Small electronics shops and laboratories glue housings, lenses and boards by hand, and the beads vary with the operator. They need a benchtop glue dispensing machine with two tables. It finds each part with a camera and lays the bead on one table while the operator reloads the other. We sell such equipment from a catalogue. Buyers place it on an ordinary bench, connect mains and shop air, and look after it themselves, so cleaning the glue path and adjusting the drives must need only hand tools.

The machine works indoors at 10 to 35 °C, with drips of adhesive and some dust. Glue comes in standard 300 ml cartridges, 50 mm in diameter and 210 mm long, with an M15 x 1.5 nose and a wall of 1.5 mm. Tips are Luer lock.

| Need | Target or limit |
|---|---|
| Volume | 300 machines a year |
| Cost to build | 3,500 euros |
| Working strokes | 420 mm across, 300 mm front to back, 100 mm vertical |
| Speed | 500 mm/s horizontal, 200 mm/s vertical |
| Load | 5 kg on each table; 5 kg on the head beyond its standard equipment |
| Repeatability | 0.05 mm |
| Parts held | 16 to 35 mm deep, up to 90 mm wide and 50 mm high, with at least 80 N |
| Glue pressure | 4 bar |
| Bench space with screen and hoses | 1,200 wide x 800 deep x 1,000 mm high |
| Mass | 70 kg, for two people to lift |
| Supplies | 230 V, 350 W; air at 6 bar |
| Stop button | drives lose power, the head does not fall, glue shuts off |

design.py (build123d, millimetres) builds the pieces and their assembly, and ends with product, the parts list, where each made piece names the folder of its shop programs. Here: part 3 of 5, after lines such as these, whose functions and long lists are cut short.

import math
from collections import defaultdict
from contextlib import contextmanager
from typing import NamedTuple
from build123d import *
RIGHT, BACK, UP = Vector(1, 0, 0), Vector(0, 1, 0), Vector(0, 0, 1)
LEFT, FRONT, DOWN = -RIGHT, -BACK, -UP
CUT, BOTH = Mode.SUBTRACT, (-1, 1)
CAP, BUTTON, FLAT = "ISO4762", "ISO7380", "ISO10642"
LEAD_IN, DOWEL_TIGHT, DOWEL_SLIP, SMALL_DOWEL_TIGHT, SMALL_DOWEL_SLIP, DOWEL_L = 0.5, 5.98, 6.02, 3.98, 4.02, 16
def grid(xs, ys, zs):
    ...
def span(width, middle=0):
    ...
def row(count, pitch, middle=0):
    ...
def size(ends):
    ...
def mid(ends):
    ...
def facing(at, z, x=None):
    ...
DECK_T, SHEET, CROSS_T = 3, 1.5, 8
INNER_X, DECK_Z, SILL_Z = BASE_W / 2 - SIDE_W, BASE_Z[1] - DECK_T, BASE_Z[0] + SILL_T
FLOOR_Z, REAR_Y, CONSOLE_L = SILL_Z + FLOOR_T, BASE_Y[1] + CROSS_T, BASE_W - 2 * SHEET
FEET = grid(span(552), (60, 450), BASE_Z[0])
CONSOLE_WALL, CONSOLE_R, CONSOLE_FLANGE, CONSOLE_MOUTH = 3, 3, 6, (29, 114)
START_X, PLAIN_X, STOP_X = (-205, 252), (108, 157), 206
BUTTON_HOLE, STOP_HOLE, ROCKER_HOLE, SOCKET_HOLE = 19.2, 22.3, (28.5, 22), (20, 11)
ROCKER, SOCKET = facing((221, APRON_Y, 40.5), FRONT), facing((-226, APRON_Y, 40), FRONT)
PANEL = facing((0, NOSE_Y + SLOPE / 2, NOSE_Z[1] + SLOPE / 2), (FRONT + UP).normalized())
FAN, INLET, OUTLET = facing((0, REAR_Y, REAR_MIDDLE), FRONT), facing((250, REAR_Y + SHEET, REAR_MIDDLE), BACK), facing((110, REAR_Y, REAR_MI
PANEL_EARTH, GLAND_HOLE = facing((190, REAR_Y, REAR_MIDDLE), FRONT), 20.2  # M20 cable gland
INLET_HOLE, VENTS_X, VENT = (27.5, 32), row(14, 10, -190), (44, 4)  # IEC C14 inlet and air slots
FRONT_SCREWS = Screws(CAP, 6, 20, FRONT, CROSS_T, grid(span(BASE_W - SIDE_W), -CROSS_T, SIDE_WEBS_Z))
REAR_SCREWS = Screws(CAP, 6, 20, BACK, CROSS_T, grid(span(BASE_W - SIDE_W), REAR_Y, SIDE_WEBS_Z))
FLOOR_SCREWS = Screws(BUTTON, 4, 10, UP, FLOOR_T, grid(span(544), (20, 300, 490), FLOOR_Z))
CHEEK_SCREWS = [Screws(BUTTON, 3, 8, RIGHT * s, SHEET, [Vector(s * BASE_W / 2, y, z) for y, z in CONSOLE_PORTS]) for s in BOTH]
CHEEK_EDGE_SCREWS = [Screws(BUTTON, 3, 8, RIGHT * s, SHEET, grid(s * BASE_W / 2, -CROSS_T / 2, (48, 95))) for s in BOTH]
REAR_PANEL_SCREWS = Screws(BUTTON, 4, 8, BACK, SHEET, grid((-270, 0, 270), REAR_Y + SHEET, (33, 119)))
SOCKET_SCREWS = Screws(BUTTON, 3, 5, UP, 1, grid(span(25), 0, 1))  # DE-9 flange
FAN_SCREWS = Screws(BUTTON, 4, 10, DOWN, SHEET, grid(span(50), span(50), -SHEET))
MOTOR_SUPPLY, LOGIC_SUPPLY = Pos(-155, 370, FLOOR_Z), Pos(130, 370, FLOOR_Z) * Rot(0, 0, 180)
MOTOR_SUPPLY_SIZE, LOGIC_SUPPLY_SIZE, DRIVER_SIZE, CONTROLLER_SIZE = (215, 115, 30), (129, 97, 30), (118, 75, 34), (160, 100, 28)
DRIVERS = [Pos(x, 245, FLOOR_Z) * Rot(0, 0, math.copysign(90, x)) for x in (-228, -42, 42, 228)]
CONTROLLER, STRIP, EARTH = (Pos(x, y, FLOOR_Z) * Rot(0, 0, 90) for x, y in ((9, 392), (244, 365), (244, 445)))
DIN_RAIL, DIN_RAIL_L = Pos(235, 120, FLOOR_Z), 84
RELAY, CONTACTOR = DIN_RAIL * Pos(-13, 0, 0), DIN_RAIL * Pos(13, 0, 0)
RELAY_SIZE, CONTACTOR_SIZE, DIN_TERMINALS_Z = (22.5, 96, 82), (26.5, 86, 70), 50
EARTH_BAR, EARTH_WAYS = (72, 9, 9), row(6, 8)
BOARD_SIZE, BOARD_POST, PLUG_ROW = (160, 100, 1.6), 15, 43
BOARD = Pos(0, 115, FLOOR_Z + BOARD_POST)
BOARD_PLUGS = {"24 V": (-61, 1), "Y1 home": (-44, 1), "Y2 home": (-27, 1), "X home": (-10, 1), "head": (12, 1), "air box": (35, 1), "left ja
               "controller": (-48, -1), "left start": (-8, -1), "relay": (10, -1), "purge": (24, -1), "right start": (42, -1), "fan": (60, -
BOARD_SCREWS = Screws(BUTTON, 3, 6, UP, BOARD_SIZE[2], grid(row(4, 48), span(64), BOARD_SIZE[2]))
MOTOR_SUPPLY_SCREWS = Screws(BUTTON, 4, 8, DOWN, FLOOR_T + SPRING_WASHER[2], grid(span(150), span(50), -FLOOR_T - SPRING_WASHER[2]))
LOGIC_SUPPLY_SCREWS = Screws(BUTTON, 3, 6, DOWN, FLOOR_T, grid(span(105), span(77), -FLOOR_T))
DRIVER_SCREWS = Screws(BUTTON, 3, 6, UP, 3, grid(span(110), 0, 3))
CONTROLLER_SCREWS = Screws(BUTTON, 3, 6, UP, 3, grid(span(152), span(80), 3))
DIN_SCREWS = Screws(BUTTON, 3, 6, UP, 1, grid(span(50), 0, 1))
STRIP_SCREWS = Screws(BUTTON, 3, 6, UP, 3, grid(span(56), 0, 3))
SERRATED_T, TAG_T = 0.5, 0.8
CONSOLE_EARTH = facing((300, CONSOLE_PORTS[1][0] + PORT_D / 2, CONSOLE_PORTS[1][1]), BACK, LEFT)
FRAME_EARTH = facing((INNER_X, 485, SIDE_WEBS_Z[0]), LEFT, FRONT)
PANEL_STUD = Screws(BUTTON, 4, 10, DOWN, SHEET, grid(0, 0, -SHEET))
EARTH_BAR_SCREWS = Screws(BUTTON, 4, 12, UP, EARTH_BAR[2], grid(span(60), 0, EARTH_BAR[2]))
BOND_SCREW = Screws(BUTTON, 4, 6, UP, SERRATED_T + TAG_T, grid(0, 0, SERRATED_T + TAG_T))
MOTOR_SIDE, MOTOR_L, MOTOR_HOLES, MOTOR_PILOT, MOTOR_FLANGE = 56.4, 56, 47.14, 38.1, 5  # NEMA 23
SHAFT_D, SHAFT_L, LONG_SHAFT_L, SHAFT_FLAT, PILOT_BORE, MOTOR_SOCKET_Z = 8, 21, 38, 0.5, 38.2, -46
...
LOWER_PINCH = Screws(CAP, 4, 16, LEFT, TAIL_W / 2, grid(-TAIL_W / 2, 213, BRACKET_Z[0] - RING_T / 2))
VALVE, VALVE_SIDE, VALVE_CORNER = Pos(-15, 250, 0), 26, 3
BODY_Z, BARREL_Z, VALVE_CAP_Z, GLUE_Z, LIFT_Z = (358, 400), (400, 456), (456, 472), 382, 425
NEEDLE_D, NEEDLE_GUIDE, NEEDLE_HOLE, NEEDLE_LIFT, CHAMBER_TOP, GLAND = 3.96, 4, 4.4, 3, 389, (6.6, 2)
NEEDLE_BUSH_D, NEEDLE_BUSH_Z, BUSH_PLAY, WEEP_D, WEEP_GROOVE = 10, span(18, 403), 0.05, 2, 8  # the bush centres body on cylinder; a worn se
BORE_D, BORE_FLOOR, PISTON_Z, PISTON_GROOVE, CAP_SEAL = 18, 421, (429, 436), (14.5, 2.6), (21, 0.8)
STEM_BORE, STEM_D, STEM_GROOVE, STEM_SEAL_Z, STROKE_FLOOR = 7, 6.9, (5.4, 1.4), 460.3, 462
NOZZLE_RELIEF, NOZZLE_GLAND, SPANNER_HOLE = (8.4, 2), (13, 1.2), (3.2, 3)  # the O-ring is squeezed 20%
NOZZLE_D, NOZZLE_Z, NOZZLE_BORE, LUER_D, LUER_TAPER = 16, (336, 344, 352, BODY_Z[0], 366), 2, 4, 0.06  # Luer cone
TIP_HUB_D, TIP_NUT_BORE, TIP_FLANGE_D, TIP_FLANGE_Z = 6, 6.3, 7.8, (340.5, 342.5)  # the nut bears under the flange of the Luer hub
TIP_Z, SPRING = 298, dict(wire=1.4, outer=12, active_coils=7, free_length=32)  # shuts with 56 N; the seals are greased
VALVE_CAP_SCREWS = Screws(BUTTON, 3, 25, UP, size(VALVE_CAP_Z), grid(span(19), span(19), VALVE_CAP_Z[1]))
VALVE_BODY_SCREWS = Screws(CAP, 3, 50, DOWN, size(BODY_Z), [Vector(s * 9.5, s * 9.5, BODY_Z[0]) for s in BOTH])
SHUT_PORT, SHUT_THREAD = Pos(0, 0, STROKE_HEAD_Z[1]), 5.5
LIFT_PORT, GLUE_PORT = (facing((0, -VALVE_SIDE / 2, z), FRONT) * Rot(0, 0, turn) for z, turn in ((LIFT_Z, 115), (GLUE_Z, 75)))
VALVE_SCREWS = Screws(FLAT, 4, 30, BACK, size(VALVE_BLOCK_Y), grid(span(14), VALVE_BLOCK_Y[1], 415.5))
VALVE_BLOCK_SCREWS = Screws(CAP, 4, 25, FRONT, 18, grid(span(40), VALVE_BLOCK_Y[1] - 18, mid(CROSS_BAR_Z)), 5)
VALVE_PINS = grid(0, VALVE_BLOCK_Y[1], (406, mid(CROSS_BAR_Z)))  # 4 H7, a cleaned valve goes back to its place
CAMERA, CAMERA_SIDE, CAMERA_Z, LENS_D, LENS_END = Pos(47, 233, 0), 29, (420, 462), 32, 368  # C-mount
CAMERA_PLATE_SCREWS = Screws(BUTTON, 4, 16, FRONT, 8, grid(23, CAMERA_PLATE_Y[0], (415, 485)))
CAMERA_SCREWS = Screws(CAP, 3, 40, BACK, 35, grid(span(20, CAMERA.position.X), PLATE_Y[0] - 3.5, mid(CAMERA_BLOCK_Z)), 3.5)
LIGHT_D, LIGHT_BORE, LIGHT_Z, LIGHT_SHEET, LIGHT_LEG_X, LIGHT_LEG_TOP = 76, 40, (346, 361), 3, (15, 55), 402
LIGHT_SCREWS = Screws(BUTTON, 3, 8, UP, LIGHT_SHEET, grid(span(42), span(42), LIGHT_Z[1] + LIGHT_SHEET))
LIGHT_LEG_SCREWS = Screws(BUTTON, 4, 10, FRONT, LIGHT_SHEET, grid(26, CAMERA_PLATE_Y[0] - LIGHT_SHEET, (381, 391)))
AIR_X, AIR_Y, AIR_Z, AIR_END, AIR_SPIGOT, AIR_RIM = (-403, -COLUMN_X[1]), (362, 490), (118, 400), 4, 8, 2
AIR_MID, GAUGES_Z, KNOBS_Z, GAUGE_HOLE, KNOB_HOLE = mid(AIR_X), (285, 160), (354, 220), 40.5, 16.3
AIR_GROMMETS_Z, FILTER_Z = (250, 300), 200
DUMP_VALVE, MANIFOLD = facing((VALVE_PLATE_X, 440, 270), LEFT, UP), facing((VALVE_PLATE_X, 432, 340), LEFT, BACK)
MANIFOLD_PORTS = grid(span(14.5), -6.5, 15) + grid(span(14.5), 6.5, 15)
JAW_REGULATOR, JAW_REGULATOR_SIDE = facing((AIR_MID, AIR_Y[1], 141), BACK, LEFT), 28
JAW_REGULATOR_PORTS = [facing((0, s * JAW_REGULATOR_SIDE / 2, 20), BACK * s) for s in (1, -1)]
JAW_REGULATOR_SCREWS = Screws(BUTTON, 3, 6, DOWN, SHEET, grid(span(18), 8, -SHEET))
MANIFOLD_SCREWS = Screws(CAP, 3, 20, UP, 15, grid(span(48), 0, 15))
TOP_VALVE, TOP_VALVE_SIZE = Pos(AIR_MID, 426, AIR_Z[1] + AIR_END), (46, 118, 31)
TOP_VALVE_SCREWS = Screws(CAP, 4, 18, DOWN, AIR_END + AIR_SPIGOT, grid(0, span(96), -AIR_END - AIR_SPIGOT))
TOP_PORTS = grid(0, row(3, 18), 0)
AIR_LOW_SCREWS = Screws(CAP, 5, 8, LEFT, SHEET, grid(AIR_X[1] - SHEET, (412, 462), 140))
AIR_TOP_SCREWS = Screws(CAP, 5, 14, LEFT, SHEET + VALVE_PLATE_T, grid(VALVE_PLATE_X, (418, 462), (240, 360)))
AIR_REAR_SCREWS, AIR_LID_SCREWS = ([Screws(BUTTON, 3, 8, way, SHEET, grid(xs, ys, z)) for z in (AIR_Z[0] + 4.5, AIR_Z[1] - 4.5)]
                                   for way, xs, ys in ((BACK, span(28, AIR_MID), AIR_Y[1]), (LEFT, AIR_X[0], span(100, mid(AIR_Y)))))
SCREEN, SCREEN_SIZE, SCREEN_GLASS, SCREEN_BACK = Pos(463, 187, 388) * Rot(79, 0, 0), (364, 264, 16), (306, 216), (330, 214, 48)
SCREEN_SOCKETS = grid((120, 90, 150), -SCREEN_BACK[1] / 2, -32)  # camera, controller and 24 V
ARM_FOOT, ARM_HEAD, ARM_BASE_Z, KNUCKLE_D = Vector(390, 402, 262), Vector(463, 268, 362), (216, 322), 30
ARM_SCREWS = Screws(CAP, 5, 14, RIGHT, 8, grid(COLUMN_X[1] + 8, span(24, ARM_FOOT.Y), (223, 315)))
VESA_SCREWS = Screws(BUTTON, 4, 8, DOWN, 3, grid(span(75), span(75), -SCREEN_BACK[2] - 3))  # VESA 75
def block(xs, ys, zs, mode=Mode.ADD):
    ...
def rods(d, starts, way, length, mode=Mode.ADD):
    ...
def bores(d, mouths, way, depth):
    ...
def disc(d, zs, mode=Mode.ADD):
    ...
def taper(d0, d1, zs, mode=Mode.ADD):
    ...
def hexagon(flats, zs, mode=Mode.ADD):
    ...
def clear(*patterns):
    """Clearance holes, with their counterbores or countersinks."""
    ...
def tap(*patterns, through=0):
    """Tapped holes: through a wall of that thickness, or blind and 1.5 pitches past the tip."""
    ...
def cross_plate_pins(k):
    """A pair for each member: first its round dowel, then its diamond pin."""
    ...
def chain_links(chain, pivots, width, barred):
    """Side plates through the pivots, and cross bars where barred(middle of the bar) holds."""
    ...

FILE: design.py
def make_chain_bend(chain):
    h, r, pitch = chain["h"], chain["r"], chain["pitch"]
    steps = round(math.pi * r / pitch)
    pivots = [Vector(-k * pitch, h / 2 + 0.4) for k in range(chain["tail"], -1, -1)]
    pivots += [Vector(r * math.sin(math.pi * k / steps), h / 2 + r - r * math.cos(math.pi * k / steps)) for k in range(1, steps)]
    pivots += [Vector(-k * pitch, h / 2 + 2 * r) for k in range(chain["upper"] + 1)]
    with BuildPart() as bend:
        chain_links(chain, pivots, chain["w"], lambda p: p.Y > h + pitch / 3)
    return bend.part


# Bought: air
def make_cylinder_body():
    with BuildPart() as body:
        block(span(CYLINDER_SIDE), span(CYLINDER_SIDE), (-CYLINDER_L, 0))
        chamfer(body.edges().filter_by(Axis.Z), 2.5)
        disc(ROD_D + 0.1, (6 - CYLINDER_L, 0), CUT)
        tap(CYLINDER_SCREWS, through=10)
        bores(5, grid(CYLINDER_SIDE / 2, 0, (-7, 7 - CYLINDER_L)), LEFT, 6)
    return body.part


def make_cylinder_rod():
    end = JAW_STROKE + ROD_OUT
    with BuildPart() as rod:
        disc(ROD_D, (6 - CYLINDER_L + JAW_STROKE, end))
        disc(6, (end - 12, end), CUT)
    return rod.part


def make_guide_rod():
    with BuildPart() as rod:
        disc(GUIDE_D - 0.03, (0, GUIDE_L))
        chamfer(rod.edges().sort_by(Axis.Z)[-1], 0.5)
        disc(4, (0, 10), CUT)
    return rod.part


def make_fitting(thread, tube, flats, height):
    stud = 4 if thread == 5 else 6
    with BuildPart() as fitting:
        disc(thread, (-stud, 0))
        hexagon(flats, (0, 5))
        disc(tube + 5.8, (5, height - 2.5))
        disc(tube + 3.5, (height - 2.5, height))
        disc(tube + 0.1, (6, height), CUT)
        disc(thread / 2, (-stud, height), CUT)
    return fitting.part


def make_elbow(thread, tube, flats, height, reach):
    stud = 4 if thread == 5 else 6
    with BuildPart() as elbow:
        disc(thread, (-stud, 0))
        hexagon(flats, (0, 4))
        disc(flats - 0.5, (4, height))
        rods(tube + 6.8, [(-tube / 2 - 3.4, 0, height)], RIGHT, reach + tube / 2 + 1)
        rods(tube + 3.5, [(0, 0, height)], RIGHT, reach)
        bores(tube + 0.1, [(reach, 0, height)], LEFT, reach + 3)
        disc(thread / 2, (-stud, height), CUT)
    return elbow.part


def make_speed_controller():
    with BuildPart() as throttle:
        add(make_elbow(5, 4, 8, 13, 18.5))
        hexagon(7, (17, 21))
        disc(5, (21, 27))
    return throttle.part


def make_branch_fitting():
    with BuildPart() as branch:
        disc(5, (-4, 0))
        hexagon(10, (0, 5))
        block(span(10), span(9), (5, 20))
        rods(9.8, grid(span(10), 0, 5), UP, 17)
        bores(4.1, grid(span(10), 0, 22), DOWN, 15)
        block(span(10), span(2.5), (7, 9), CUT)
        disc(2.4, (-4, 8), CUT)
    return branch.part


def make_jaw_regulator():
    side = JAW_REGULATOR_SIDE
    with BuildPart() as regulator:
        block(span(side), span(side), (0, side))
        disc(20, (side, side + 22))  # locking knob
        rods(26, [(side / 2, 0, side / 2)], RIGHT, 10)  # gauge
        bores(22, [(side / 2 + 10, 0, side / 2)], LEFT, 1)
        for port in JAW_REGULATOR_PORTS:
            bores(5, [port.position], -Plane(port).z_dir, 6)
        tap(JAW_REGULATOR_SCREWS, through=6)
    return regulator.part


def make_silencer():
    with BuildPart() as silencer:
        disc(5, (-4, 0))
        hexagon(8, (0, 3))
        taper(7, 5, (3, 13))
    return silencer.part


def make_relief_valve():
    with BuildPart() as valve:
        disc(5, (-4, 0))
        hexagon(8, (0, 4))
        disc(5, (4, 7))
        block((0, 24), span(4), (2, 3.5))
    return valve.part


def make_solenoid_valve(five_port):
    """Three ports and one coil, or five ports, of which two are open exhausts, and two coils side by side."""
    with BuildPart() as valve:
        block(span(44), span(24), (0, 15))
        block((22, 49), span(20), (0.5, 17))
        bores(5, grid(span(15), 12, 7.5), FRONT, 6)
        bores(5, grid(0, -12, 7.5), BACK, 6)
        if five_port:
            block((23, 49), span(1), (0, 17), CUT)
            bores(3.5, grid(span(22), -12, 7.5), BACK, 6)
        clear(SOLENOID_SCREWS)
    return valve.part


def make_manifold():
    with BuildPart() as manifold:
        block(span(56), span(26), (0, 15))
        bores(5, MANIFOLD_PORTS, DOWN, 8)
        clear(MANIFOLD_SCREWS)
    return manifold.part


def make_dispense_solenoid():
    w, length, h = TOP_VALVE_SIZE
    with BuildPart() as valve:
        block(span(w), span(length), (0, h))
        fillet(valve.edges().filter_by(Axis.Z), 3)
        block(span(20), (22, 48), (h, h + 17))  # DIN plug
        bores(5, TOP_PORTS, UP, 6)
        tap(TOP_VALVE_SCREWS, through=8)
    return valve.part


def make_gauge_case():
    with BuildPart() as case:
        disc(46, (0, 9))
        fillet(case.edges().sort_by(Axis.Z)[-1], 2)
        disc(38, (4, 7), CUT)
        disc(36, (7, 9), CUT)
        disc(40, (-20, 0))
        disc(12, (-34, -20))
        disc(4.1, (-34, -24), CUT)
    return case.part


def make_gauge_dial():
    with BuildPart() as dial:
        disc(38, (4, 7))
        with Locations((0, 0, 7)), PolarLocations(15, 11, -45, 297):
            Box(4, 0.7, 0.6, mode=CUT)
        disc(1.5, (7, 8))
    return dial.part


def make_gauge_pointer():
    with BuildPart() as pointer:
        with BuildSketch(Plane.XY.offset(7)):
            Polygon((-5, -1.2), (15, -0.3), (15, 0.3), (-5, 1.2), align=None, rotation=130)
            Circle(2.5)
            Circle(0.75, mode=CUT)
        extrude(amount=1)
    return pointer.part


def make_regulator():
    with BuildPart() as regulator:
        block(span(28), span(28), (-38, -SHEET))
        disc(16, (-SHEET, 5))
        disc(6, (5, 16))
        block(span(6), (2, 3), (5, 16), CUT)
        bores(6.1, grid(0, 14, -26), FRONT, 10)
        bores(4.1, grid(span(14), -14, -26), BACK, 10)
    return regulator.part


def make_knob():
    with BuildPart() as knob:
        disc(18, (5.5, 21))
        fillet(knob.edges().sort_by(Axis.Z)[-1], 1.5)
        with PolarLocations(9.4, 12):
            disc(2, (9, 21), CUT)
        disc(5.94, (5, 16), CUT)
        block(span(6), (2, 3), (5.5, 16))
    return knob.part


def make_air_filter():
    with BuildPart() as unit:
        block(span(30), span(24), (-34, -SHEET))
        rods(26, [(0, -12, -18)], FRONT, 44)
        disc(16, (-SHEET, 14))
        disc(8.1, (0, 14), CUT)
        disc(4.1, (-34, -24), CUT)
    return unit.part


# Bought: glue and vision
def make_cartridge():
    with BuildPart() as tube:
        disc(CARTRIDGE_D, CARTRIDGE_Z)
        disc(NOSE_D, (CARTRIDGE_Z[0] - NOSE_L, CARTRIDGE_Z[0]))
        disc(CARTRIDGE_D - 3, (CARTRIDGE_Z[0] + 2, CARTRIDGE_Z[1]), CUT)
        disc(10, (CARTRIDGE_Z[0] - NOSE_L, CARTRIDGE_Z[1]), CUT)
    return tube.part


def make_cartridge_piston():
    with BuildPart() as piston:
        disc(CARTRIDGE_D - 3, (CARTRIDGE_Z[1] - 40, CARTRIDGE_Z[1] - 15))
        disc(CARTRIDGE_D - 6, (CARTRIDGE_Z[1] - 38, CARTRIDGE_Z[1]), CUT)
    return piston.part


def make_dispensing_tip():
    low, top = NOZZLE_Z[0], TIP_FLANGE_Z[1]
    with BuildPart() as tip:
        disc(TIP_FLANGE_D, TIP_FLANGE_Z)
        disc(TIP_HUB_D, (low - 2, top))
        taper(2.5, TIP_HUB_D, (low - 7, low - 2))
        disc(1.6, (TIP_Z, low - 7))
        taper(LUER_D, LUER_D + (top - low) * LUER_TAPER, (low, top), CUT)
        disc(1.2, (TIP_Z, low), CUT)
    return tip.part


def make_camera():
    with BuildPart() as camera:
        block(span(CAMERA_SIDE), span(CAMERA_SIDE), CAMERA_Z)
        chamfer(camera.edges().filter_by(Axis.Z), 1)
        disc(25.4, (CAMERA_Z[0], CAMERA_Z[0] + 6), CUT)
        tap(CAMERA_SCREWS.moved(CAMERA.inverse()), through=6)
    return camera.part


def make_camera_plug():
    top = CAMERA_Z[1]
    with BuildPart() as plug:
        block(span(CAMERA_SIDE - 1), span(CAMERA_SIDE - 1), (top, top + 5))
        block(span(15), span(13), (top + 5, top + 28))
        rods(5, grid(span(21), 0, top + 5), UP, 20)
    return plug.part


def make_lens():
    with BuildPart() as lens:
        disc(25.4, (CAMERA_Z[0], CAMERA_Z[0] + 4))
        disc(LENS_D - 3, (LENS_END, CAMERA_Z[0]))
        for z in row(3, 17, LENS_END + 23):
            disc(LENS_D, span(12, z))
        disc(24, (LENS_END, LENS_END + 3), CUT)
    return lens.part


def make_ring_light():
    with BuildPart() as light:
        disc(LIGHT_D, LIGHT_Z)
        disc(LIGHT_BORE, LIGHT_Z, CUT)
        taper(LIGHT_D - 6, LIGHT_BORE, (LIGHT_Z[0], LIGHT_Z[0] + 8), CUT)
        tap(LIGHT_SCREWS, through=6)
    return light.part


def make_computer():
    (w, h, t), (back_w, back_h, depth) = SCREEN_SIZE, SCREEN_BACK
    with BuildPart() as case:
        block(span(w), span(h), (-t, 0))
        fillet(case.edges().filter_by(Axis.Z), 4)
        block(span(back_w), span(back_h), (-depth, -t))
        block(span(SCREEN_GLASS[0]), span(SCREEN_GLASS[1]), (-2, 0), CUT)
        block(span(SCREEN_GLASS[0] + 6), span(SCREEN_GLASS[1] + 6), (-5, -2), CUT)
        block(span(SCREEN_GLASS[0] - 6), span(back_h - 8), (7 - depth, 0), CUT)
        for y in row(10, 12):
            for x in span(back_w):
                block(span(4, x), span(4, y), (8 - depth, -t - 6), CUT)
        for p in SCREEN_SOCKETS:
            block(span(12, p.X), span(6, p.Y), span(10, p.Z), CUT)
        tap(VESA_SCREWS, through=6)
    return case.part


def make_screen():
    with BuildPart() as glass:
        block(span(SCREEN_GLASS[0] + 6), span(SCREEN_GLASS[1] + 6), (-5, -2))
    return glass.part


def make_arm_base():
    x, y, z = ARM_FOOT
    with BuildPart() as base:
        block((COLUMN_X[1], COLUMN_X[1] + 8), span(40, y), ARM_BASE_Z)
        block((COLUMN_X[1], x), span(KNUCKLE_D - 4, y), (z - 30, z))
        rods(KNUCKLE_D, [ARM_FOOT], DOWN, 30)
        rods(12, [ARM_FOOT], UP, 20)
        clear(ARM_SCREWS)
    return base.part


def make_arm_link():
    low, high = ARM_FOOT + UP * 20, ARM_HEAD + DOWN * 20
    with BuildPart() as link:
        with BuildSketch(Plane(low, x_dir=(high - low).cross(UP), z_dir=high - low)):
            RectangleRounded(22, 28, 6)
        extrude(amount=(high - low).length)
        rods(KNUCKLE_D, [ARM_FOOT, ARM_HEAD + DOWN * 40], UP, 40)
        rods(12, [ARM_HEAD], UP, 16)
        bores(12, [ARM_FOOT], UP, 20)
    return link.part


def make_arm_head():
    back = -SCREEN_BACK[2]
    with BuildPart() as head:
        with Locations(SCREEN):
            block(span(92), span(92), (back - 3, back))
            block(span(22), span(16), (back - 28, back - 3))
        rods(KNUCKLE_D, [ARM_HEAD], UP, 24)
        bores(12, [ARM_HEAD], UP, 16)
        clear(VESA_SCREWS.moved(SCREEN))
    return head.part


# Bought: electrics
def make_button_body(mouth, cap):
    with BuildPart() as body:
        taper(22, 20, (0, 2))
        disc(19, (-16, 0))
        disc(17, (-30, -16))
        disc(mouth, (0, 2), CUT)
        disc(cap + 1.6, (-1, 0), CUT)
        for x in row(3, 4.75):
            block(span(0.6, x), span(2.8), (-37, -30))
    return body.part


def make_button_cap(d):
    with BuildPart() as cap:
        disc(d, (0, 2.3))
        disc(d + 1.5, (-1, 0))
    return cap.part


def make_stop_body():
    with BuildPart() as body:
        disc(29.5, (0, 4))
        disc(22, (-13, 0))
        disc(16, (4, 10))
        block(span(15), span(15), (-42, -13))
    return body.part


def make_stop_head():
    with BuildPart() as head:
        disc(32, (10, 24))
        fillet(head.edges().sort_by(Axis.Z)[-1], 6)
    return head.part


def make_rocker_housing():
    with BuildPart() as housing:
        block(span(ROCKER_HOLE[0] - 0.1), span(ROCKER_HOLE[1] - 0.1), (-17, 0))
        fillet(housing.edges().filter_by(Axis.Z), 1.6)
        block(span(31), span(25), (0, 2.2))
        block(span(ROCKER_HOLE[0] + 0.8), span(8), (-CONSOLE_WALL - 2, -CONSOLE_WALL))
        block(span(24), span(18), (-12, 3), CUT)
        for p in grid((0, 10), span(11), 0):
            block(span(0.8, p.X), span(6.3, p.Y), (-26, -17))
    return housing.part


def make_rocker():
    with BuildPart() as rocker:
        with BuildSketch(Plane.XZ):
            Polygon((-12, -4), (12, -4), (12, 6), (0, 3.6), (-12, 3), align=None)
        extrude(amount=9, both=True)
    return rocker.part


def socket_root(mode=Mode.ADD):
    block(span(13), span(5), (0, 1), mode)
    block(span(16), span(7), (-4, 0), mode)


def make_socket_shell():
    with BuildPart() as shell:
        with BuildSketch():
            RectangleRounded(31, 12.5, 1.5)
        extrude(amount=1)
        block(span(18), span(9), (-10, 0))
        socket_root(CUT)
        clear(SOCKET_SCREWS)
    return shell.part


def make_socket_insert():
    with BuildPart() as insert:
        with BuildSketch(Plane.XY.offset(1)) as outline:
            Trapezoid(17.5, 8, 80, rotation=180)
            fillet(outline.vertices(), 2)
            with Locations(*grid(row(5, 2.77), 1.42, 0), *grid(row(4, 2.77), -1.42, 0)):
                Circle(0.55, mode=CUT)
        extrude(amount=6)
        socket_root()
    return insert.part


def make_mains_inlet():
    with BuildPart() as inlet:
        block(span(INLET_HOLE[0] - 0.1), span(INLET_HOLE[1] - 0.1), (-24, 0))
        fillet(inlet.edges().filter_by(Axis.Z), 2)
        block(span(31), span(36), (0, 3))
        block(span(INLET_HOLE[0] + 0.8), span(8), (-SHEET - 2, -SHEET))
        block(span(24), span(16, 5), (-14, 3), CUT)
        for x, y in ((-7, 3), (0, 7), (7, 3)):
            block(span(2, x), span(4, y), (-14, -2))
            block(span(0.8, x), span(6.3, y), (-32, -24))
    return inlet.part


def make_fan():
    with BuildPart() as fan:
        with BuildSketch():
            RectangleRounded(60, 60, 4)
            Circle(28.5, mode=CUT)
            Circle(15.5)
        extrude(amount=25)
        with PolarLocations(22, 3):
            block(span(16), span(3), (0, 3))
        with PolarLocations(21, 7), Locations(Location((0, 0, 14), (40, 0, 0))):
            Box(13, 1, 18)
        tap(FAN_SCREWS, through=25)
    return fan.part


def make_power_supply(sides, screws):
    length, width, height = sides
    with BuildPart() as supply:
        block(span(length), span(width), (0, height))
        block((length / 2 - 17, length / 2), span(width), (8, height), CUT)
        block((length / 2 - 15, length / 2 - 2), span(68), (8, 20))
        bores(6, grid(length / 2 - 8, row(7, 9.5), 20), DOWN, 3)
        for x in row(9, length / 12, -8):
            block(span(4, x), span(width - 24), (height - 1, height), CUT)
        tap(screws, through=5)
    return supply.part


def make_control_unit(sides, screws):
    """A driver or the motion controller: a finned case on a flange, with plug-in terminals along its front."""
    length, width, height = sides
    with BuildPart() as unit:
        block(span(length), span(width), (0, 3))
        block(span(length - 16), (10 - width / 2, width / 2), (3, height))
        for x in span(length / 2.4):
            block(span(length / 3, x), (-width / 2, 10 - width / 2), (8, 20))
        for y in row(6, 8, 8):
            block(span(length), span(3, y), (height - 4, height), CUT)
        clear(screws)
    return unit.part


def make_din_rail():
    with BuildPart() as rail:
        block(span(DIN_RAIL_L), span(27), (0, 7.5))
        block(span(DIN_RAIL_L), span(35), (6.5, 7.5))  # EN 60715 top-hat rail
        block(span(DIN_RAIL_L), span(25), (1, 7.5), CUT)
        clear(DIN_SCREWS)
    return rail.part


def make_rail_module(sides):
    """The safety relay or the contactor: terminals on both shoulders, and a foot that snaps on the rail."""
    width, length, height = sides
    with BuildPart() as module:
        block(span(width), span(length), (4, DIN_TERMINALS_Z))
        block(span(width), span(length - 36), (DIN_TERMINALS_Z, height))
        block(span(width), span(35.1), (6.4, 7.5), CUT)
        block(span(width), span(34), (4, 6.4), CUT)
    return module.part


def make_earth_bar():
    length, width, height = EARTH_BAR
    with BuildPart() as bar:
        block(span(length), span(width), (0, height))
        rods(6, grid(EARTH_WAYS, 0, height), UP, 3)
        bores(4.5, grid(EARTH_WAYS, width / 2, height / 2), FRONT, width)
        clear(EARTH_BAR_SCREWS)
    return bar.part


def make_terminal_strip():
    with BuildPart() as strip:
        block(span(64), span(22), (0, 3))
        block(span(48), span(22), (3, 16))
        bores(5, grid(row(5, 9.5), span(11), 16), DOWN, 4)
        clear(STRIP_SCREWS)
    return strip.part


def make_earth_tag():
    with BuildPart() as tag:
        disc(8.5, (0, 0.8))
        block((0, 10), span(4), (0, 0.8))
        rods(4.9, [(7.8, 0, 2.5)], RIGHT, 10.5)
        disc(4.3, (0, 1), CUT)
    return tag.part


def make_home_switch():
    with BuildPart() as switch:
        block((-3.5, 14.5), span(13.6), (0, 3))
        block(span(7), span(13.6), (3, SWITCH_H))
        block(span(7), span(5), (6.5, SWITCH_H), CUT)
        clear(SWITCH_SCREWS)
    return switch.part


# Putting it together: each step records where a copy lies, what it moves with, and how it gets there
class Bench:
    def __init__(self):
        self.places, self.bodies, self.joins, self.order = defaultdict(list), defaultdict(list), [], []
        self.body, self.frame, self.fasteners = "frame", Pos(), {}

    @contextmanager
    def on(self, body=None, frame=None):
        before = self.body, self.frame
        self.body, self.frame = body or self.body, self.frame if frame is None else self.frame * frame
        yield
        self.body, self.frame = before

    @contextmanager
    def aside(self, name, way, travel=60, then=None):
        outer, self.order = self.order, []
        yield
        outer.append({"group": name, "steps": self.order})
        self.order = outer
        self.bring(["@" + name], way, travel, then)

    def copy(self, piece, place=Pos(), body=None, **joins):
        self.places[piece].append(self.frame * place)
        name = f"{piece}-{len(self.places[piece])}"
        self.bodies[body or self.body].append(name)
        self.joins += [[name, other, kind] for kind, other in joins.items()]
        return name

    def bring(self, names, way, travel=60, then=None):
        turned = lambda v: [round(c, 6) for c in (self.frame * Pos(v)).position - self.frame.position]
        if way is None:
            self.order.append({"put": names})
        elif isinstance(way, str):
            self.order.append({"put": names, "in_place": way})
        elif then:
            self.order.append({"put": names, "path": [turned(way * travel), turned(then)]})
        else:
            self.order.append({"put": names, "from": turned(way), "travel": travel})
        return names[0]

    def put(self, piece, way=None, place=Pos(), travel=60, then=None, **joins):
        return self.bring([self.copy(piece, place, **joins)], way, travel, then)

    def screw(self, *patterns, reach=2):
        for s in patterns:
            piece = f"{ {CAP: 'Cap', BUTTON: 'Button', FLAT: 'Countersunk'}[s.head]} screw M{s.d}x{s.length}"
            self.fasteners[piece] = {"bought": f"{s.head} M{s.d}x{s.length}", "finish": "stainless steel"}
            self.bring([self.copy(piece, facing(p, s.way)) for p in s.seats], s.way, s.length + s.sunk + reach)

    def pin(self, piece, into, mouths, way, depth=DOWEL_L / 2):
        self.bring([self.copy(piece, facing(p - way * depth, way), press=into) for p in mouths], way)

    def mount(self, piece, place, screws, travel=40):
        with self.on(frame=place):
            name = self.put(piece, UP, travel=travel)
            self.screw(screws)
        return name


def fit_earth(b, place, stud=None):
    with b.on(frame=place):
        if stud:
            b.screw(stud)
        b.put("Serrated washer", UP, travel=15)
        b.put("Earth tag", UP, Pos(0, 0, SERRATED_T), 15)
        if stud:
            b.put("Earth nut", UP, Pos(0, 0, SERRATED_T + TAG_T))
        else:
            b.screw(BOND_SCREW)


def fit_cross_plate(b, piece, mouths, way):
    with b.aside(piece.lower(), -way):
        plate = b.put(piece)
        b.pin("Small dowel", plate, mouths[::2], way)
        b.bring([b.copy("Diamond pin", facing(p - way * DOWEL_L / 2, way, dowel - p), press=plate) for dowel, p in zip(mouths[::2], mouths[1::2])], way)

def fit_base(b):
    b.put("Harness bush", RIGHT, facing((-INNER_X, HARNESS_Y, HARNESS_Z), RIGHT), press=b.put("Left side member"))
    fit_cross_plate(b, "Front plate", cross_plate_pins(0), BACK)
    b.put("Right side member", BACK)
    b.screw(FRONT_SCREWS)
    with b.aside("electrics", BACK, 520):
        b.put("Floor sheet")
        with b.on(frame=MOTOR_SUPPLY):
            b.put("Motor supply", UP)
            b.bring([b.copy("Spring washer", Pos(p)) for p in MOTOR_SUPPLY_SCREWS.seats], DOWN)
            b.screw(MOTOR_SUPPLY_SCREWS)
        b.mount("Logic supply", LOGIC_SUPPLY, LOGIC_SUPPLY_SCREWS)
        for place in DRIVERS:
            b.mount("Stepper driver", place, DRIVER_SCREWS)
        b.mount("Motion controller", CONTROLLER, CONTROLLER_SCREWS)
        b.mount("Terminal strip", STRIP, STRIP_SCREWS)
        rail = b.mount("DIN rail", DIN_RAIL, DIN_SCREWS)
        b.put("Safety relay", UP, RELAY, snap=rail)
        b.put("Contactor", UP, CONTACTOR, snap=rail)
        b.mount("Earth bar", EARTH, EARTH_BAR_SCREWS)
        b.bring([b.copy("Standoff", BOARD * Pos(p.X, p.Y, -BOARD_POST)) for p in BOARD_SCREWS.seats], UP)
        b.mount("Interface board", BOARD, BOARD_SCREWS)
    b.screw(FLOOR_SCREWS)
    fit_earth(b, FRAME_EARTH)
    for axis, module in zip(TABLE_AXES, MODULES):
        with b.on(frame=module):
            fit_y_module(b, axis)
    fit_cross_plate(b, "Rear plate", cross_plate_pins(1), FRONT)
    b.screw(REAR_SCREWS, BED_SCREWS[1].moved(*MODULES))
    b.bring([b.copy("Foot", Pos(p)) for p in FEET], DOWN, 25)


def fit_motor(b, axis, place, pulley, belt_height, screws=MOTOR_SCREWS, motor="Motor"):
    with b.on(frame=place):
        with b.aside(f"{axis} motor", DOWN, 80):
            b.bring([b.copy(f"{motor} case"), b.copy(f"{motor} shaft", body=f"{axis} rotor")], None)
            with b.on(f"{axis} rotor", Pos(0, 0, belt_height)):
                b.put(pulley, UP)
                b.put("Set screw", BACK, facing((0, SHAFT_D / 2 - SHAFT_FLAT + 5, -(Z_BELT_W if axis == "Z" else BELT_W) / 2 - 5), BACK), 10)
        b.screw(screws)


def fit_outrigger(b, axis, place):
    shaft, seat = f"Motor shaft-{len(b.places['Motor shaft'])}", Pos(0, 0, OUTRIGGER_Z[1] - OUTBOARD_BEARING[2])
    with b.on(frame=place):
        with b.aside(f"{axis} outrigger", UP):
            bracket = b.put("Outrigger")
            b.bring([b.copy("Outboard bearing inner", seat, f"{axis} rotor", press=shaft), b.copy("Outboard bearing outer", seat, press=bracket)], UP)
        b.screw(OUTRIGGER_SCREWS)


def fit_idler(b, axis, drive):
    with b.on(frame=drive):
        with b.aside(f"{axis} tensioner", UP):
            tensioner = b.put("Tensioner")
            with b.aside(f"{axis} idler wheel", UP):
                wheel, inner = b.bring([b.copy("Idler", Pos(0, 0, BELT_Z), f"{axis} idler")], None), []
                for k in range(2):
                    seat = Pos(0, 0, IDLER_SEAT + k * IDLER_BEARING[2])
                    inner.append(b.bring([b.copy("Idler bearing inner", seat), b.copy("Idler bearing outer", seat, f"{axis} idler", press=wheel)], UP))
            pin = b.put("Idler pin", UP, press=tensioner)
            b.joins += [[ring, pin, "press"] for ring in inner]
        b.screw(TENSIONER_SCREWS)


def fit_belt_clamp(b, axis, place, screws):
    with b.on(frame=place):
        with b.aside(f"{axis} belt clamp", DOWN):
            b.put("Belt anchor")
            b.put("Belt clamp", FRONT)
            b.screw(CLAMP_SCREWS)
        b.screw(screws)


def fit_buffers(b, places):
    for place in places:
        with b.on(frame=place):
            stud = b.copy("Buffer stud")
            b.bring([stud, b.copy("Buffer", glue=stud)], UP, 40)  # sold bonded


def fit_flag(b, place):
    with b.on(frame=place):
        b.put("Home flag", RIGHT)
        b.screw(FLAG_SCREWS)


def fit_y_module(b, axis):
    with b.aside(f"{axis} module", BACK, 10, UP * 130):
        b.put("Lead bush", UP, Pos(Y_LEAD_HOLE), press=b.put("Y bed"))
        b.mount("Y rail", Y_RAIL, Y_RAIL_SCREWS)
        for place in Y_BLOCKS[::-1]:
            b.bring([b.copy("Y block", place, f"{axis} table")], FRONT, 200)
        fit_motor(b, axis, Y_MOTOR, "Pulley", size(BED_FLOOR) + BELT_Z)
        fit_outrigger(b, axis, Y_OUTRIGGER)
        fit_idler(b, axis, Y_DRIVE)
        for p in SWITCH_SCREWS.seats:
            b.put("Standoff", UP, Y_SWITCH * Pos(p.X, p.Y, -BOARD_POST))
        b.mount("Home switch", Y_SWITCH, SWITCH_SCREWS)
        with b.on(f"{axis} table"):
            with b.aside(f"{axis} saddle", UP):
                b.put("Y saddle")
                fit_belt_clamp(b, axis, Y_CLAMP, Y_ANCHOR_SCREWS)
                fit_flag(b, Y_FLAG)
                fit_buffers(b, Y_BUFFERS)
            b.screw(SADDLE_SCREWS)
        b.put("Y belt", "threaded", Y_DRIVE * Pos(0, 0, BELT_Z))
    b.screw(BED_SCREWS[0], Y_JACK)


def fit_console(b):
    with b.aside("console", FRONT, 80):
        console = b.put("Console")
        fit_earth(b, CONSOLE_EARTH)
        for x in START_X + PLAIN_X:
            with b.on(frame=PANEL * Pos(x, 0, 0)):
                if x in START_X:
                    body = b.copy("Start button")
                    b.bring([body, b.copy("Start button ring", press=body), b.copy("Start button cap")], UP)
                else:
                    b.bring([b.copy("Push button"), b.copy("Push button cap")], UP)
                b.put("Button nut", DOWN, Pos(0, 0, -CONSOLE_WALL - 3), 36)
        with b.on(frame=PANEL * Pos(STOP_X, 0, 0)):
            b.bring([b.copy("Emergency stop"), b.copy("Emergency stop head")], UP)
            b.put("Emergency stop nut", DOWN, Pos(0, 0, -CONSOLE_WALL - 5), 42)
        with b.on(frame=ROCKER):
            b.bring([b.copy("Mains switch", snap=console), b.copy("Mains switch rocker")], UP)
        with b.on(frame=SOCKET):
            b.bring([b.copy("Pendant socket"), b.copy("Pendant socket insert")], UP)
            b.screw(SOCKET_SCREWS)
    for k, s in enumerate(BOTH):
        b.put("Console cheek", RIGHT * s, Pos((k - 1) * (CONSOLE_L + SHEET), 0, 0))
        b.screw(CHEEK_SCREWS[k], CHEEK_EDGE_SCREWS[k])


def fit_covers(b):
    with b.aside("rear panel", BACK):
        panel = b.put("Rear panel")
        b.mount("Fan", FAN, FAN_SCREWS)
        fit_earth(b, PANEL_EARTH, PANEL_STUD)
        b.put("Mains inlet", BACK, INLET, snap=panel)
        b.put("Cable gland", BACK, OUTLET * Pos(0, 0, SHEET))
        b.put("Gland nut", FRONT, OUTLET * Pos(0, 0, -6))
    b.screw(REAR_PANEL_SCREWS)
    b.put("Middle deck", UP, travel=6, then=BACK * 530)
    b.screw(MIDDLE_DECK_SCREWS)
    for s, deck, module in zip(BOTH, ("Left deck", "Right deck"), MODULES):
        b.put(deck, UP, travel=6, then=BACK * 530)
        b.screw(SIDE_DECK_SCREWS[s])
        b.put("Small grommet", UP, DECK_GROMMETS[s])
        b.put("Chain tray", BACK, TRAYS[s], 350)
        b.screw(TRAY_SCREWS.moved(TRAYS[s]))
        with b.on(frame=module):
            b.put("Y cover", UP)
            for end in Y_ENDS:
                with b.on(frame=end):
                    b.put("Y end plate", UP)
                    b.screw(END_LOW_SCREWS, END_TOP_SCREWS)


def fit_chain(b, kind, place, body, fixed, moving):
    with b.on(frame=place):
        b.bring([b.copy(f"{kind} chain run"), b.copy(f"{kind} chain bend", body=body)], BACK if kind == "X" else RIGHT, 80)
        b.screw(fixed)
        with b.on(body):
            b.screw(moving)


def solenoid_ports():
    return [facing((0, -12, 7.5), FRONT), *[facing(p, BACK) for p in grid(span(15), 12, 7.5)]]


def fit_solenoid(b, piece, place, last="Small fitting"):
    with b.on(frame=place):
        with b.aside(f"{piece} {len(b.places[piece]) + 1}", UP):
            b.put(piece)
            for port, fitting in zip(solenoid_ports(), ("Small fitting", "Small fitting", last)):
                b.put(fitting, Plane(port).z_dir, port)
        b.screw(SOLENOID_SCREWS)


def cylinder_ports():
    return [facing((CYLINDER_SIDE / 2, 0, z), RIGHT, FRONT) for z in (-7, 7 - CYLINDER_L)]


def fit_table(b, s, axis, piece):
    with b.aside(f"{axis} fixture", UP, 100):
        b.put(piece)
        if s < 0:
            b.mount("Valve post", Pos(), POST_SCREWS, 90)
        fit_solenoid(b, "Jaw solenoid", JAW_VALVES[s])
        with b.on(frame=FIXTURES[s]):
            with b.aside(f"{axis} clamp", UP, 90):
                plate = b.put("Cylinder plate")
                b.bring([b.copy("Guide bush", facing(p, FRONT), press=plate) for p in grid(GUIDES_X, CYLINDER_Y, GUIDE_Z)], FRONT)
                b.screw(PLATE_FACE_SCREWS)
                with b.on(frame=CYLINDER):
                    b.bring([b.copy("Jaw cylinder"), b.copy("Jaw cylinder rod", body=f"{axis} jaw")], DOWN)
                    b.screw(CYLINDER_SCREWS)
                    b.bring([b.copy("Speed controller", port) for port in cylinder_ports()], RIGHT)
                with b.on(f"{axis} jaw"):
                    b.put("Push rod", FRONT, facing((CYLINDER.position.X, JAW_Y[1], CYLINDER.position.Z), BACK))
                    b.bring([b.copy("Guide rod", facing(p, BACK)) for p in grid(GUIDES_X, JAW_Y[1], GUIDE_Z)], FRONT)
                    b.put("Jaw", FRONT)
                    b.screw(JAW_SCREW, GUIDE_SCREWS)
            b.screw(CYLINDER_PLATE_SCREWS)
            b.mount("Front wall", Pos(), FRONT_WALL_SCREWS, 90)
            b.mount("Work rest", Pos(), REST_SCREWS, 90)
            for x in SIDE_WALLS_X:
                b.mount("Side wall", Pos(x, 0, 0), SIDE_WALL_SCREWS, 90)
        b.mount("Chain arm", CHAIN_ARMS[s], CHAIN_ARM_SCREWS)
    b.screw(TABLE_SCREWS.moved(MODULES[s > 0]))


def fit_beam(b):
    with b.aside("beam", RIGHT):
        beam = b.put("Beam")
        b.put("Lead bush", FRONT, facing(X_LEAD_HOLE, FRONT), press=beam)
        for s in BOTH:
            b.pin("Dowel", beam, BEAM_PINS[s], RIGHT * s, BRIDGE_PIN_DEPTH)
        for place in X_RAILS:
            b.mount("X rail", place, X_RAIL_SCREWS)
        with b.on("X carriage", HEAD), b.aside("X carriage", LEFT, 400):
            b.pin("Dowel", b.put("X carriage"), YOKE_PINS, FRONT)
            fit_belt_clamp(b, "X", X_CLAMP, X_ANCHOR_SCREWS)
            b.bring([b.copy("X block", place) for place in X_BLOCKS], BACK)
            b.screw(CARRIAGE_SCREWS)
            fit_flag(b, X_FLAG)
            fit_buffers(b, X_BUFFERS)
        b.mount("End stop", X_END_STOP, END_STOP_SCREWS)
        b.mount("Home switch", X_SWITCH, SWITCH_SCREWS)
        fit_motor(b, "X", X_MOTOR, "Pulley", size(BEAM_WEB) + BELT_Z)
        fit_outrigger(b, "X", X_OUTRIGGER)
        fit_idler(b, "X", X_DRIVE)
        b.put("X belt", "threaded", X_DRIVE * Pos(0, 0, BELT_Z))
        b.put("Motor hatch", BACK)
        b.screw(HATCH_SCREWS)
    b.screw(X_JACK)


def fit_bridge(b):
    for s, side in zip(BOTH, ("Left", "Right")):
        b.pin("Dowel", f"{side} side member-1", COLUMN_PINS[s], RIGHT * s, BRIDGE_PIN_DEPTH)
        column = b.put(f"{side} column", RIGHT * s)
        b.screw(COLUMN_SCREWS[s])
        if s < 0:
            for z, way in ((HARNESS_Z, DOWN), (BEAM_MID, UP)):
                b.put("Column bush", LEFT, facing((-COLUMN_X[0] - COLUMN_WALLS[0], HARNESS_Y, z), LEFT), 8, way * 80, press=column)
            fit_beam(b)
        b.screw(BEAM_SCREWS[s])
        b.mount(f"{side} column cap", COLUMN_CAPS[s], COLUMN_CAP_SCREWS)
    b.put("Oval bush", UP, COLUMN_CAPS[-1] * CAP_OUTLET_AT, press="Left column cap-1")
    with b.on("X carriage", HEAD):
        b.put("X yoke", FRONT)
        b.screw(YOKE_SCREWS)
    b.bring([b.copy("Cover end", place) for place in (Pos(), Pos(0, COVER_Y[1] + BEAM_Y[0], 0) * Rot(0, 0, 180))], FRONT)
    b.put("Beam cover", FRONT)
    b.screw(*COVER_SCREWS.values())


def fit_ball_screw(b):
    with b.aside("ball screw", FRONT, 70), b.on(frame=Z_SCREW):
        b.bring([b.copy("Z carriage", Z_SCREW.inverse(), "Z slide")], None)
        screw = b.bring([b.copy("Ball screw", body="Z screw"), b.copy("Ball nut", body="Z slide")], UP, 220)
        with b.on("Z slide"):
            b.screw(NUT_SCREWS)
            fit_flag(b, Z_SCREW.inverse() * Z_FLAG)
            fit_buffers(b, [Z_SCREW.inverse() * place for place in Z_BUFFERS])
        for piece, bearing, way, seats in (("Upper support", "Angular bearing", UP, (SCREW_THREAD[1], SCREW_THREAD[1] + Z_BEARING[2])), ("Lower support", "Radial bearing", DOWN, (SCREW_THREAD[0] - Z_BEARING[2],))):
            with b.aside(piece, way):
                support = b.put(piece, place=Z_SCREW.inverse())
                for z in seats:
                    b.bring([b.copy(f"{bearing} inner", Pos(0, 0, z), "Z screw", press=screw), b.copy(f"{bearing} outer", Pos(0, 0, z), press=support)], UP)
        b.mount("Bearing retainer", Pos(), RETAINER_SCREWS)
        b.bring([b.copy("Brake"), b.copy("Brake disc", body="Z screw")], DOWN)
        b.screw(BRAKE_SCREWS)
        with b.on("Z screw"):
            b.put("Bearing spacer", UP, Pos(0, 0, UPPER_Z[1]))
            b.put("Locknut", UP, Pos(0, 0, UPPER_Z[1] + 4))
            b.put("Screw pulley", UP, Pos(0, 0, Z_BELT_Z) * Rot(0, 0, 180))
            b.put("Set screw", FRONT, facing((0, SHAFT_FLAT - 3 - 5, Z_BELT_Z - Z_BELT_W / 2 - 5), FRONT), 10)


def fit_z_unit(b):
    with b.aside("Z body", FRONT, 100):
        b.pin("Datum pin", b.put("Z body"), Z_RAIL_PINS, BACK, DOWEL_L / 2)
        b.put("Z motor plate", BACK)
        b.screw(MOTOR_PLATE_SCREWS)
        fit_motor(b, "Z", Z_MOTOR, "Z motor pulley", Z_BELT_Z - MOTOR_PLATE_Z[0], Z_MOTOR_SCREWS, "Z motor")
        for piece, lift in (("Motor washer", 0), ("Motor nut", WASHER_T)):
            b.bring([b.copy(piece, Z_MOTOR * Pos(p + UP * (Z_MOTOR_SCREWS.grip + lift))) for p in Z_MOTOR_SCREWS.seats], UP)
        b.mount("Z rail", Z_RAIL, Z_RAIL_SCREWS)
    b.screw(Z_BODY_SCREWS)
    for place in Z_BLOCKS:
        b.bring([b.copy("Z block", place, "Z slide")], UP, 170)
    b.mount("End stop", Z_END_STOP, END_STOP_SCREWS)
    b.mount("Home switch", Z_SWITCH, SWITCH_SCREWS)
    fit_ball_screw(b)
    b.screw(LOWER_SCREWS, UPPER_SCREWS)
    b.put("Z belt", "threaded", Z_SCREW * Pos(0, 0, Z_BELT_Z) * Rot(0, 0, 90 + Z_LEAN))
    with b.on("Z slide"):
        b.screw(RISER_SCREWS)
        b.put("Z slide", FRONT)
        b.screw(SLIDE_SCREWS)
    b.put("Z motor box", BACK, travel=90)
    b.screw(BOX_SCREWS)
    b.put("Z cover", FRONT)
    b.put("Z end plate", DOWN, travel=20)
    b.put("Z lid", UP)
    b.screw(*Z_END_SCREWS, *Z_COVER_SCREWS)
    b.put("Lid grommet", UP, LID_GROMMET)


def fit_valve(b):
    with b.aside("valve", FRONT):
        b.put("Valve body")
        b.put("Nozzle seal", DOWN, Pos(0, 0, BODY_Z[0] + NOZZLE_GLAND[1] / 2))
        b.put("Nozzle", DOWN)
        b.put("Needle seal", UP, Pos(0, 0, NEEDLE_BUSH_Z[0] - GLAND[1] / 2))
        b.put("Needle bush", UP)
        with b.aside("valve cylinder", UP):
            b.put("Valve cylinder")
            b.put("Needle seal", DOWN, Pos(0, 0, NEEDLE_BUSH_Z[1] + GLAND[1] / 2))
        b.screw(VALVE_BODY_SCREWS)
        with b.on("valve needle"), b.aside("valve needle", UP, 110):
            b.put("Valve needle")
            b.put("Valve piston", UP)
            b.put("Piston nut", UP, Pos(0, 0, PISTON_Z[1]))
            b.put("Piston seal", UP, Pos(0, 0, mid(PISTON_Z)))
        b.put("Valve spring", UP, Pos(0, 0, PISTON_Z[1]))
        b.put("Cap seal", UP, Pos(0, 0, BARREL_Z[1] - CAP_SEAL[1] / 2))
        b.mount("Valve cap", Pos(), VALVE_CAP_SCREWS)
        with b.aside("stroke screw", UP):
            b.put("Stroke screw")
            b.put("Stroke locknut", DOWN, Pos(0, 0, VALVE_CAP_Z[1]))
            b.put("Stem seal", DOWN, Pos(0, 0, STEM_SEAL_Z))
        b.put("Air fitting", UP, SHUT_PORT)
        b.put("Air elbow", FRONT, LIFT_PORT)
        b.put("Glue elbow", FRONT, GLUE_PORT)
        b.put("Dispensing tip", DOWN)
        b.put("Tip nut", DOWN)
        b.put("Valve block", BACK)
        b.screw(VALVE_SCREWS)
    b.screw(VALVE_BLOCK_SCREWS)


def fit_head(b):
    with b.aside("head", FRONT):
        plate = b.put("Head plate")
        with b.on(frame=VALVE):
            b.pin("Small dowel", plate, VALVE_PINS, FRONT)
            fit_valve(b)
        with b.aside("cartridge bracket", FRONT):
            b.put("Bracket back")
            b.put("Upper clamp ring", UP)
            b.put("Lower clamp ring", DOWN)
            b.screw(UPPER_RING_SCREWS, LOWER_RING_SCREWS)
        b.screw(BRACKET_SCREWS)
    b.screw(HEAD_SCREWS)
    with b.aside("camera", FRONT):
        b.put("Camera plate")
        with b.aside("ring light", FRONT):
            b.put("Light bracket")
            b.put("Ring light", DOWN, CAMERA)
            b.screw(LIGHT_SCREWS.moved(CAMERA))
        b.screw(LIGHT_LEG_SCREWS)
        b.put("Camera block", FRONT)
        b.bring([b.copy("Camera", CAMERA), b.copy("Camera plug", CAMERA)], FRONT)
        b.screw(CAMERA_SCREWS)
        b.put("Lens", DOWN, CAMERA, 90)
    b.screw(CAMERA_PLATE_SCREWS)
    with b.on(frame=CARTRIDGE), b.aside("cartridge", UP, 200):
        b.put("Holder tube", clamp="Upper clamp ring-1")
        with b.aside("holder base", DOWN):
            b.put("Holder base")
            b.put("Base seal", UP, Pos(0, 0, HOLDER_Z[0] + NECK_W / 2))
        with b.aside("outlet", DOWN):
            b.put("Outlet adapter", clamp="Lower clamp ring-1")
            b.put("Adapter seal", UP, Pos(0, 0, PLUG_Z[0] + NECK_W / 2))
            b.put("Nose seal", UP, Pos(0, 0, NOSE_FLOOR))
        b.put("Glue fitting", DOWN, facing((0, 0, ADAPTER_Z[0]), DOWN))
        b.bring([b.copy("Cartridge"), b.copy("Cartridge piston")], UP, 240)
        with b.aside("holder cap", UP):
            b.put("Holder cap")
            b.put("Cap gasket", DOWN)
        b.put("Cap fitting", UP, Pos(0, 0, CAP_Z[1]))
        b.put("Relief valve", UP, Pos(*RELIEF, CAP_Z[1]))
    b.screw(UPPER_PINCH, LOWER_PINCH)

def fit_air_box(b):
    with b.aside("air box", LEFT):
        b.put("Air box")
        b.mount("Jaw regulator", JAW_REGULATOR, JAW_REGULATOR_SCREWS)
        for piece, port, way in zip(("Small fitting", "Branch fitting"), JAW_REGULATOR_PORTS, (UP, DOWN)):
            b.put(piece, way, JAW_REGULATOR * port)
        for z in GAUGES_Z:
            with b.on(frame=facing((AIR_MID, AIR_Y[0], z), FRONT)):
                dial = b.copy("Gauge dial")
                b.bring([b.copy("Gauge case"), dial, b.copy("Gauge pointer", press=dial)], UP)
                b.put("Gauge ring nut", DOWN, Pos(0, 0, -SHEET - 5), 40)
        for z, knob in zip(KNOBS_Z, ("White knob", "Black knob")):
            with b.on(frame=facing((AIR_MID, AIR_Y[0], z), FRONT)):
                regulator = b.put("Regulator", DOWN, travel=20, then=LEFT * 60)
                b.put("Panel nut", UP)
                b.put(knob, UP, press=regulator)
        with b.on(frame=facing((AIR_MID, AIR_Y[1], FILTER_Z), BACK, LEFT)):
            b.put("Air filter", DOWN, travel=18, then=RIGHT * 60)
            b.put("Panel nut", UP)
        b.bring([b.copy("Large grommet", facing(p, FRONT)) for p in grid(AIR_MID, AIR_Y[1], AIR_GROMMETS_Z)], BACK)
    b.screw(AIR_LOW_SCREWS)
    with b.aside("valve plate", LEFT):
        b.put("Valve plate")
        fit_solenoid(b, "Dump valve", DUMP_VALVE, "Silencer")
        b.mount("Manifold", MANIFOLD, MANIFOLD_SCREWS)
        for p in MANIFOLD_PORTS:
            b.put("Small fitting", LEFT, MANIFOLD * Pos(p))
    b.screw(AIR_TOP_SCREWS, reach=size(AIR_X))
    b.put("Air box bottom", DOWN, travel=20)
    with b.aside("air box top", UP, 100):
        b.put("Air box top")
        b.mount("Dispense solenoid", TOP_VALVE, TOP_VALVE_SCREWS)
        b.bring([b.copy("Air fitting", TOP_VALVE * facing(p, DOWN)) for p in TOP_PORTS], DOWN)
    b.put("Air box lid", LEFT)
    b.screw(*AIR_REAR_SCREWS, *AIR_LID_SCREWS)


def fit_machine():
    b = Bench()
    fit_base(b)
    fit_console(b)
    fit_covers(b)
    for k, (s, axis, piece) in enumerate(zip(BOTH, TABLE_AXES, ("Left table", "Right table"))):
        with b.on(f"{axis} table"):
            b.pin("Dowel", f"Y saddle-{k + 1}", [p + MODULES[k].position for p in TABLE_PINS], UP)
            fit_table(b, s, axis, piece)
        fit_chain(b, "Y", Y_BENDS[s], f"{axis} table", Y_FIXED_SCREWS, Y_MOVING_SCREWS)
    fit_bridge(b)
    with b.on("X carriage", HEAD):
        fit_z_unit(b)
    with b.on("Z slide", HEAD):
        fit_head(b)
    fit_chain(b, "X", X_BEND, "X carriage", X_FIXED_SCREWS, X_MOVING_SCREWS)
    fit_air_box(b)
    for place in SPARE_RESTS:
        b.mount("Deep work rest", place, REST_SCREWS)
    b.bring([b.copy(part) for part in ("Arm base", "Arm link", "Arm head")], RIGHT)
    b.screw(ARM_SCREWS, reach=60)
    with b.on(frame=SCREEN):
        b.bring([b.copy("Panel computer"), b.copy("Screen")], UP)
        b.screw(VESA_SCREWS)
    return b


# Cables and hoses
LEAD, MAINS, EARTH_WIRE, HOSE, DARK_HOSE = "black rubber", "grey plastic", "green plastic", "#dfe6e2 plastic", "black plastic"
MOTOR_LEAD_D = 6  # four cores of 0.5 mm2, for drag chains


def cable(d, finish, *way):
    """way: corner points; a body's name, or the length over which corners are rounded, holds for the points after it."""
    body, sweep, spots = "frame", 4.5 * d, []
    for item in way:
        if isinstance(item, str):
            body = item
        elif isinstance(item, int):
            sweep = item
        else:
            spots.append((body, Vector(item), sweep))
    points = [p for _, p, _ in spots]
    through = [(*spots[0][:2], points[1] - points[0])]
    for a, (body, p, sweep), c in zip(points, spots[1:], points[2:]):
        through += [(body, p + leg.normalized() * s * min(sweep, 0.48 * leg.length), leg) for s, leg in ((-1, p - a), (1, c - p))]
    through.append((*spots[-1][:2], points[-1] - points[-2]))
    return {"d": d, "finish": finish, "through": [[body, list(p), list(v.normalized())] for body, p, v in through]}


def spot(place, x=0, y=0, z=0):
    return (place * Pos(x, y, z)).position


def out_of(place, start, length):
    return [spot(place, z=start), spot(place, z=start + length)]


def in_chain(chain, bend, body, across, level=0):
    """Points from the lying end of a chain to its travelling end."""
    h, r, pitch = chain["h"] / 2, chain["r"], chain["pitch"]
    corners = [spot(bend * Pos(0, across, h + r) * Rot(0, turn, 0), (r - level) / math.cos(math.pi / 8)) for turn in row(4, -45)]
    return [spot(bend, -chain["lying"] * pitch - 12, across, h + level + 2), body, *corners, spot(bend, -chain["upper"] * pitch - 25, across, h + 2 * r - level + 2)]


def plug(name, height=85):
    x, edge = BOARD_PLUGS[name]
    p = spot(BOARD, x, edge * PLUG_ROW, BOARD_SIZE[2])
    return [p, Vector(p.X, p.Y, height)]


def terminal(place, sides, k, height=85):
    p = spot(place, sides[0] / 2 - 8, row(7, 9.5)[k], 18)
    return [p, Vector(p.X, p.Y, height)]


def driver(k, x, height=80):
    p = spot(DRIVERS[k], x, 5 - DRIVER_SIZE[1] / 2, 20)
    return [p, Vector(p.X, p.Y, height)]


def controller(x, height=75):
    p = spot(CONTROLLER, x, 5 - CONTROLLER_SIZE[1] / 2, 20)
    return [p, Vector(p.X, p.Y, height)]


def relay(x, y, place=RELAY):
    return out_of(place * Pos(x, y, 0), DIN_TERMINALS_Z, 21)


def computer(k):
    return out_of(SCREEN * facing(SCREEN_SOCKETS[k], FRONT), 0, 70)


def base_wiring():
    motor_supply = lambda k, height=85: terminal(MOTOR_SUPPLY, MOTOR_SUPPLY_SIZE, k, height)
    logic_supply = lambda k, height=85: terminal(LOGIC_SUPPLY, LOGIC_SUPPLY_SIZE, k, height)
    strip = lambda k, s: out_of(STRIP * Pos(row(5, 9.5)[k], 5.5 * s, 0), 13, 45)
    earth = lambda stud: [spot(stud, 18, 0, 2.5), spot(stud, 32, 0, 6)]
    bar = lambda k, s: [spot(EARTH, EARTH_WAYS[k], s * y, EARTH_BAR[2] / 2) for y in (0, 22)]
    link = lambda d, finish, a, b, *via: cable(d, finish, *a, *via, *b[::-1])
    behind = lambda x, depth: out_of(PANEL * Pos(x, 0, 0), -depth, -24)
    outlet = lambda x, z: [spot(OUTLET, x, z, -50), spot(OUTLET, x, z, 56)]
    y_motor = lambda k: [spot(MODULES[k] * Y_MOTOR, -MOTOR_SIDE / 2 - u, 0, MOTOR_SOCKET_Z + u / 2) for u in (0, 40)]
    y_home = lambda k: [spot(MODULES[k] * Y_SWITCH, 8, -7, 2), *out_of(MODULES[k] * Pos(Y_LEAD_HOLE), 16, -40)]
    return [
        link(6, MAINS, out_of(INLET, -32, -40), out_of(ROCKER * Pos(10, 0, 0), -26, -12), (274, 390, 55), (274, 50, 55), (231, 4, 50)),
        link(6, MAINS, out_of(ROCKER, -26, -12), strip(3, -1), (221, 4, 52), (280, 80, 70), (280, 335, 74)),
        link(2.5, EARTH_WIRE, out_of(INLET * Pos(0, 7, 0), -32, -14), bar(5, -1)),
        link(2.5, EARTH_WIRE, bar(4, 1), earth(PANEL_EARTH), (222, 485, 50)),
        link(2.5, EARTH_WIRE, bar(2, -1), earth(FRAME_EARTH), (280, 438, 50)),
        link(2.5, EARTH_WIRE, bar(0, -1), earth(CONSOLE_EARTH), (284, 400, 46), (284, 50, 48), (268, 0, 70)),
        link(2.5, EARTH_WIRE, bar(1, 1), logic_supply(2, 78), (205, 425, 78)),
        link(2.5, EARTH_WIRE, bar(3, 1), motor_supply(4, 100), (216, 436, 98), (20, 436, 102)),
        link(5, MAINS, strip(2, 1), logic_supply(0)),
        link(5, MAINS, strip(0, 1), relay(-6, -34, CONTACTOR), (272, 290, 99), (272, 86, 102)),
        link(5, MAINS, relay(6, 34, CONTACTOR), motor_supply(6, 95), (200, 215, 97), (20, 340, 100)),
        link(4, LEAD, relay(0, 42), relay(-6, 34, CONTACTOR)),
        *[link(4, LEAD, motor_supply(k, 88), driver(k, 10, 88)) for k in range(4)],
        *[link(4, LEAD, controller(x), driver(k, -25, 75)) for k, x in enumerate(row(4, 9, -42))],
        link(4, LEAD, logic_supply(6, 97), plug("24 V", 97)),
        link(4, LEAD, logic_supply(5, 92), controller(35, 92)),
        link(4, LEAD, logic_supply(4, 96), relay(-7, 35)),
        link(4, LEAD, relay(-7, -36), plug("relay", 97), (190, 80, 97)),
        link(4, LEAD, behind(STOP_X, 42), relay(7, -42)),
        link(3, LEAD, behind(PLAIN_X[0], 37), relay(0, -42), (PLAIN_X[0], 30, 68), (190, 50, 92)),
        link(5, MAINS, plug("controller"), controller(-12, 82), (0, 180, 82), (0, 330, 82)),
        link(4, LEAD, out_of(SOCKET, -10, -18), controller(15, 80), (-226, 20, 62), (-120, 170, 78), (-100, 310, 80)),
        *[link(3, LEAD, behind(x, 37), plug(name, 75), (min(x, 180), 30, 68)) for x, name in zip(START_X + PLAIN_X[1:], ("left start", "right start", "purge"))],
        link(2.5, LEAD, [spot(FAN, 30, 0, 15), spot(FAN, 50, 0, 15)], plug("fan", 97), (35, 440, 97)),
        *[link(MOTOR_LEAD_D, LEAD, driver(k + 1, 35), y_motor(k)) for k in range(2)],
        *[link(3, LEAD, y_home(k), plug(f"{axis} home", 88)) for k, axis in enumerate(TABLE_AXES)],
        link(5, LEAD, logic_supply(3), computer(2), *outlet(-2.7, 1.8), 60, (395, 574, 67), (640, 300, 130)),
        link(5, "yellow plastic", controller(52, 85), computer(1), *outlet(2.7, 1.8), 60, (377, 560, 75), (490, 240, 150)),
        link(4, LEAD, plug("air box", 92), [spot(TOP_VALVE, 0, 48, 42), spot(TOP_VALVE, 0, 110, 42)], (100, 330, 92), *outlet(0, -3), (-330, 560, 80), (-377, 540, 200)),
        link(3, LEAD, [spot(TOP_VALVE, 5, 48, 42), spot(TOP_VALVE, 5, 95, 42)], [spot(DUMP_VALVE, 42, 0, 17), spot(DUMP_VALVE, 42, 0, 32)], (AIR_MID, 520, AIR_GROMMETS_Z[0] + 5), (AIR_MID, 470, AIR_GROMMETS_Z[0] + 5)),
    ]
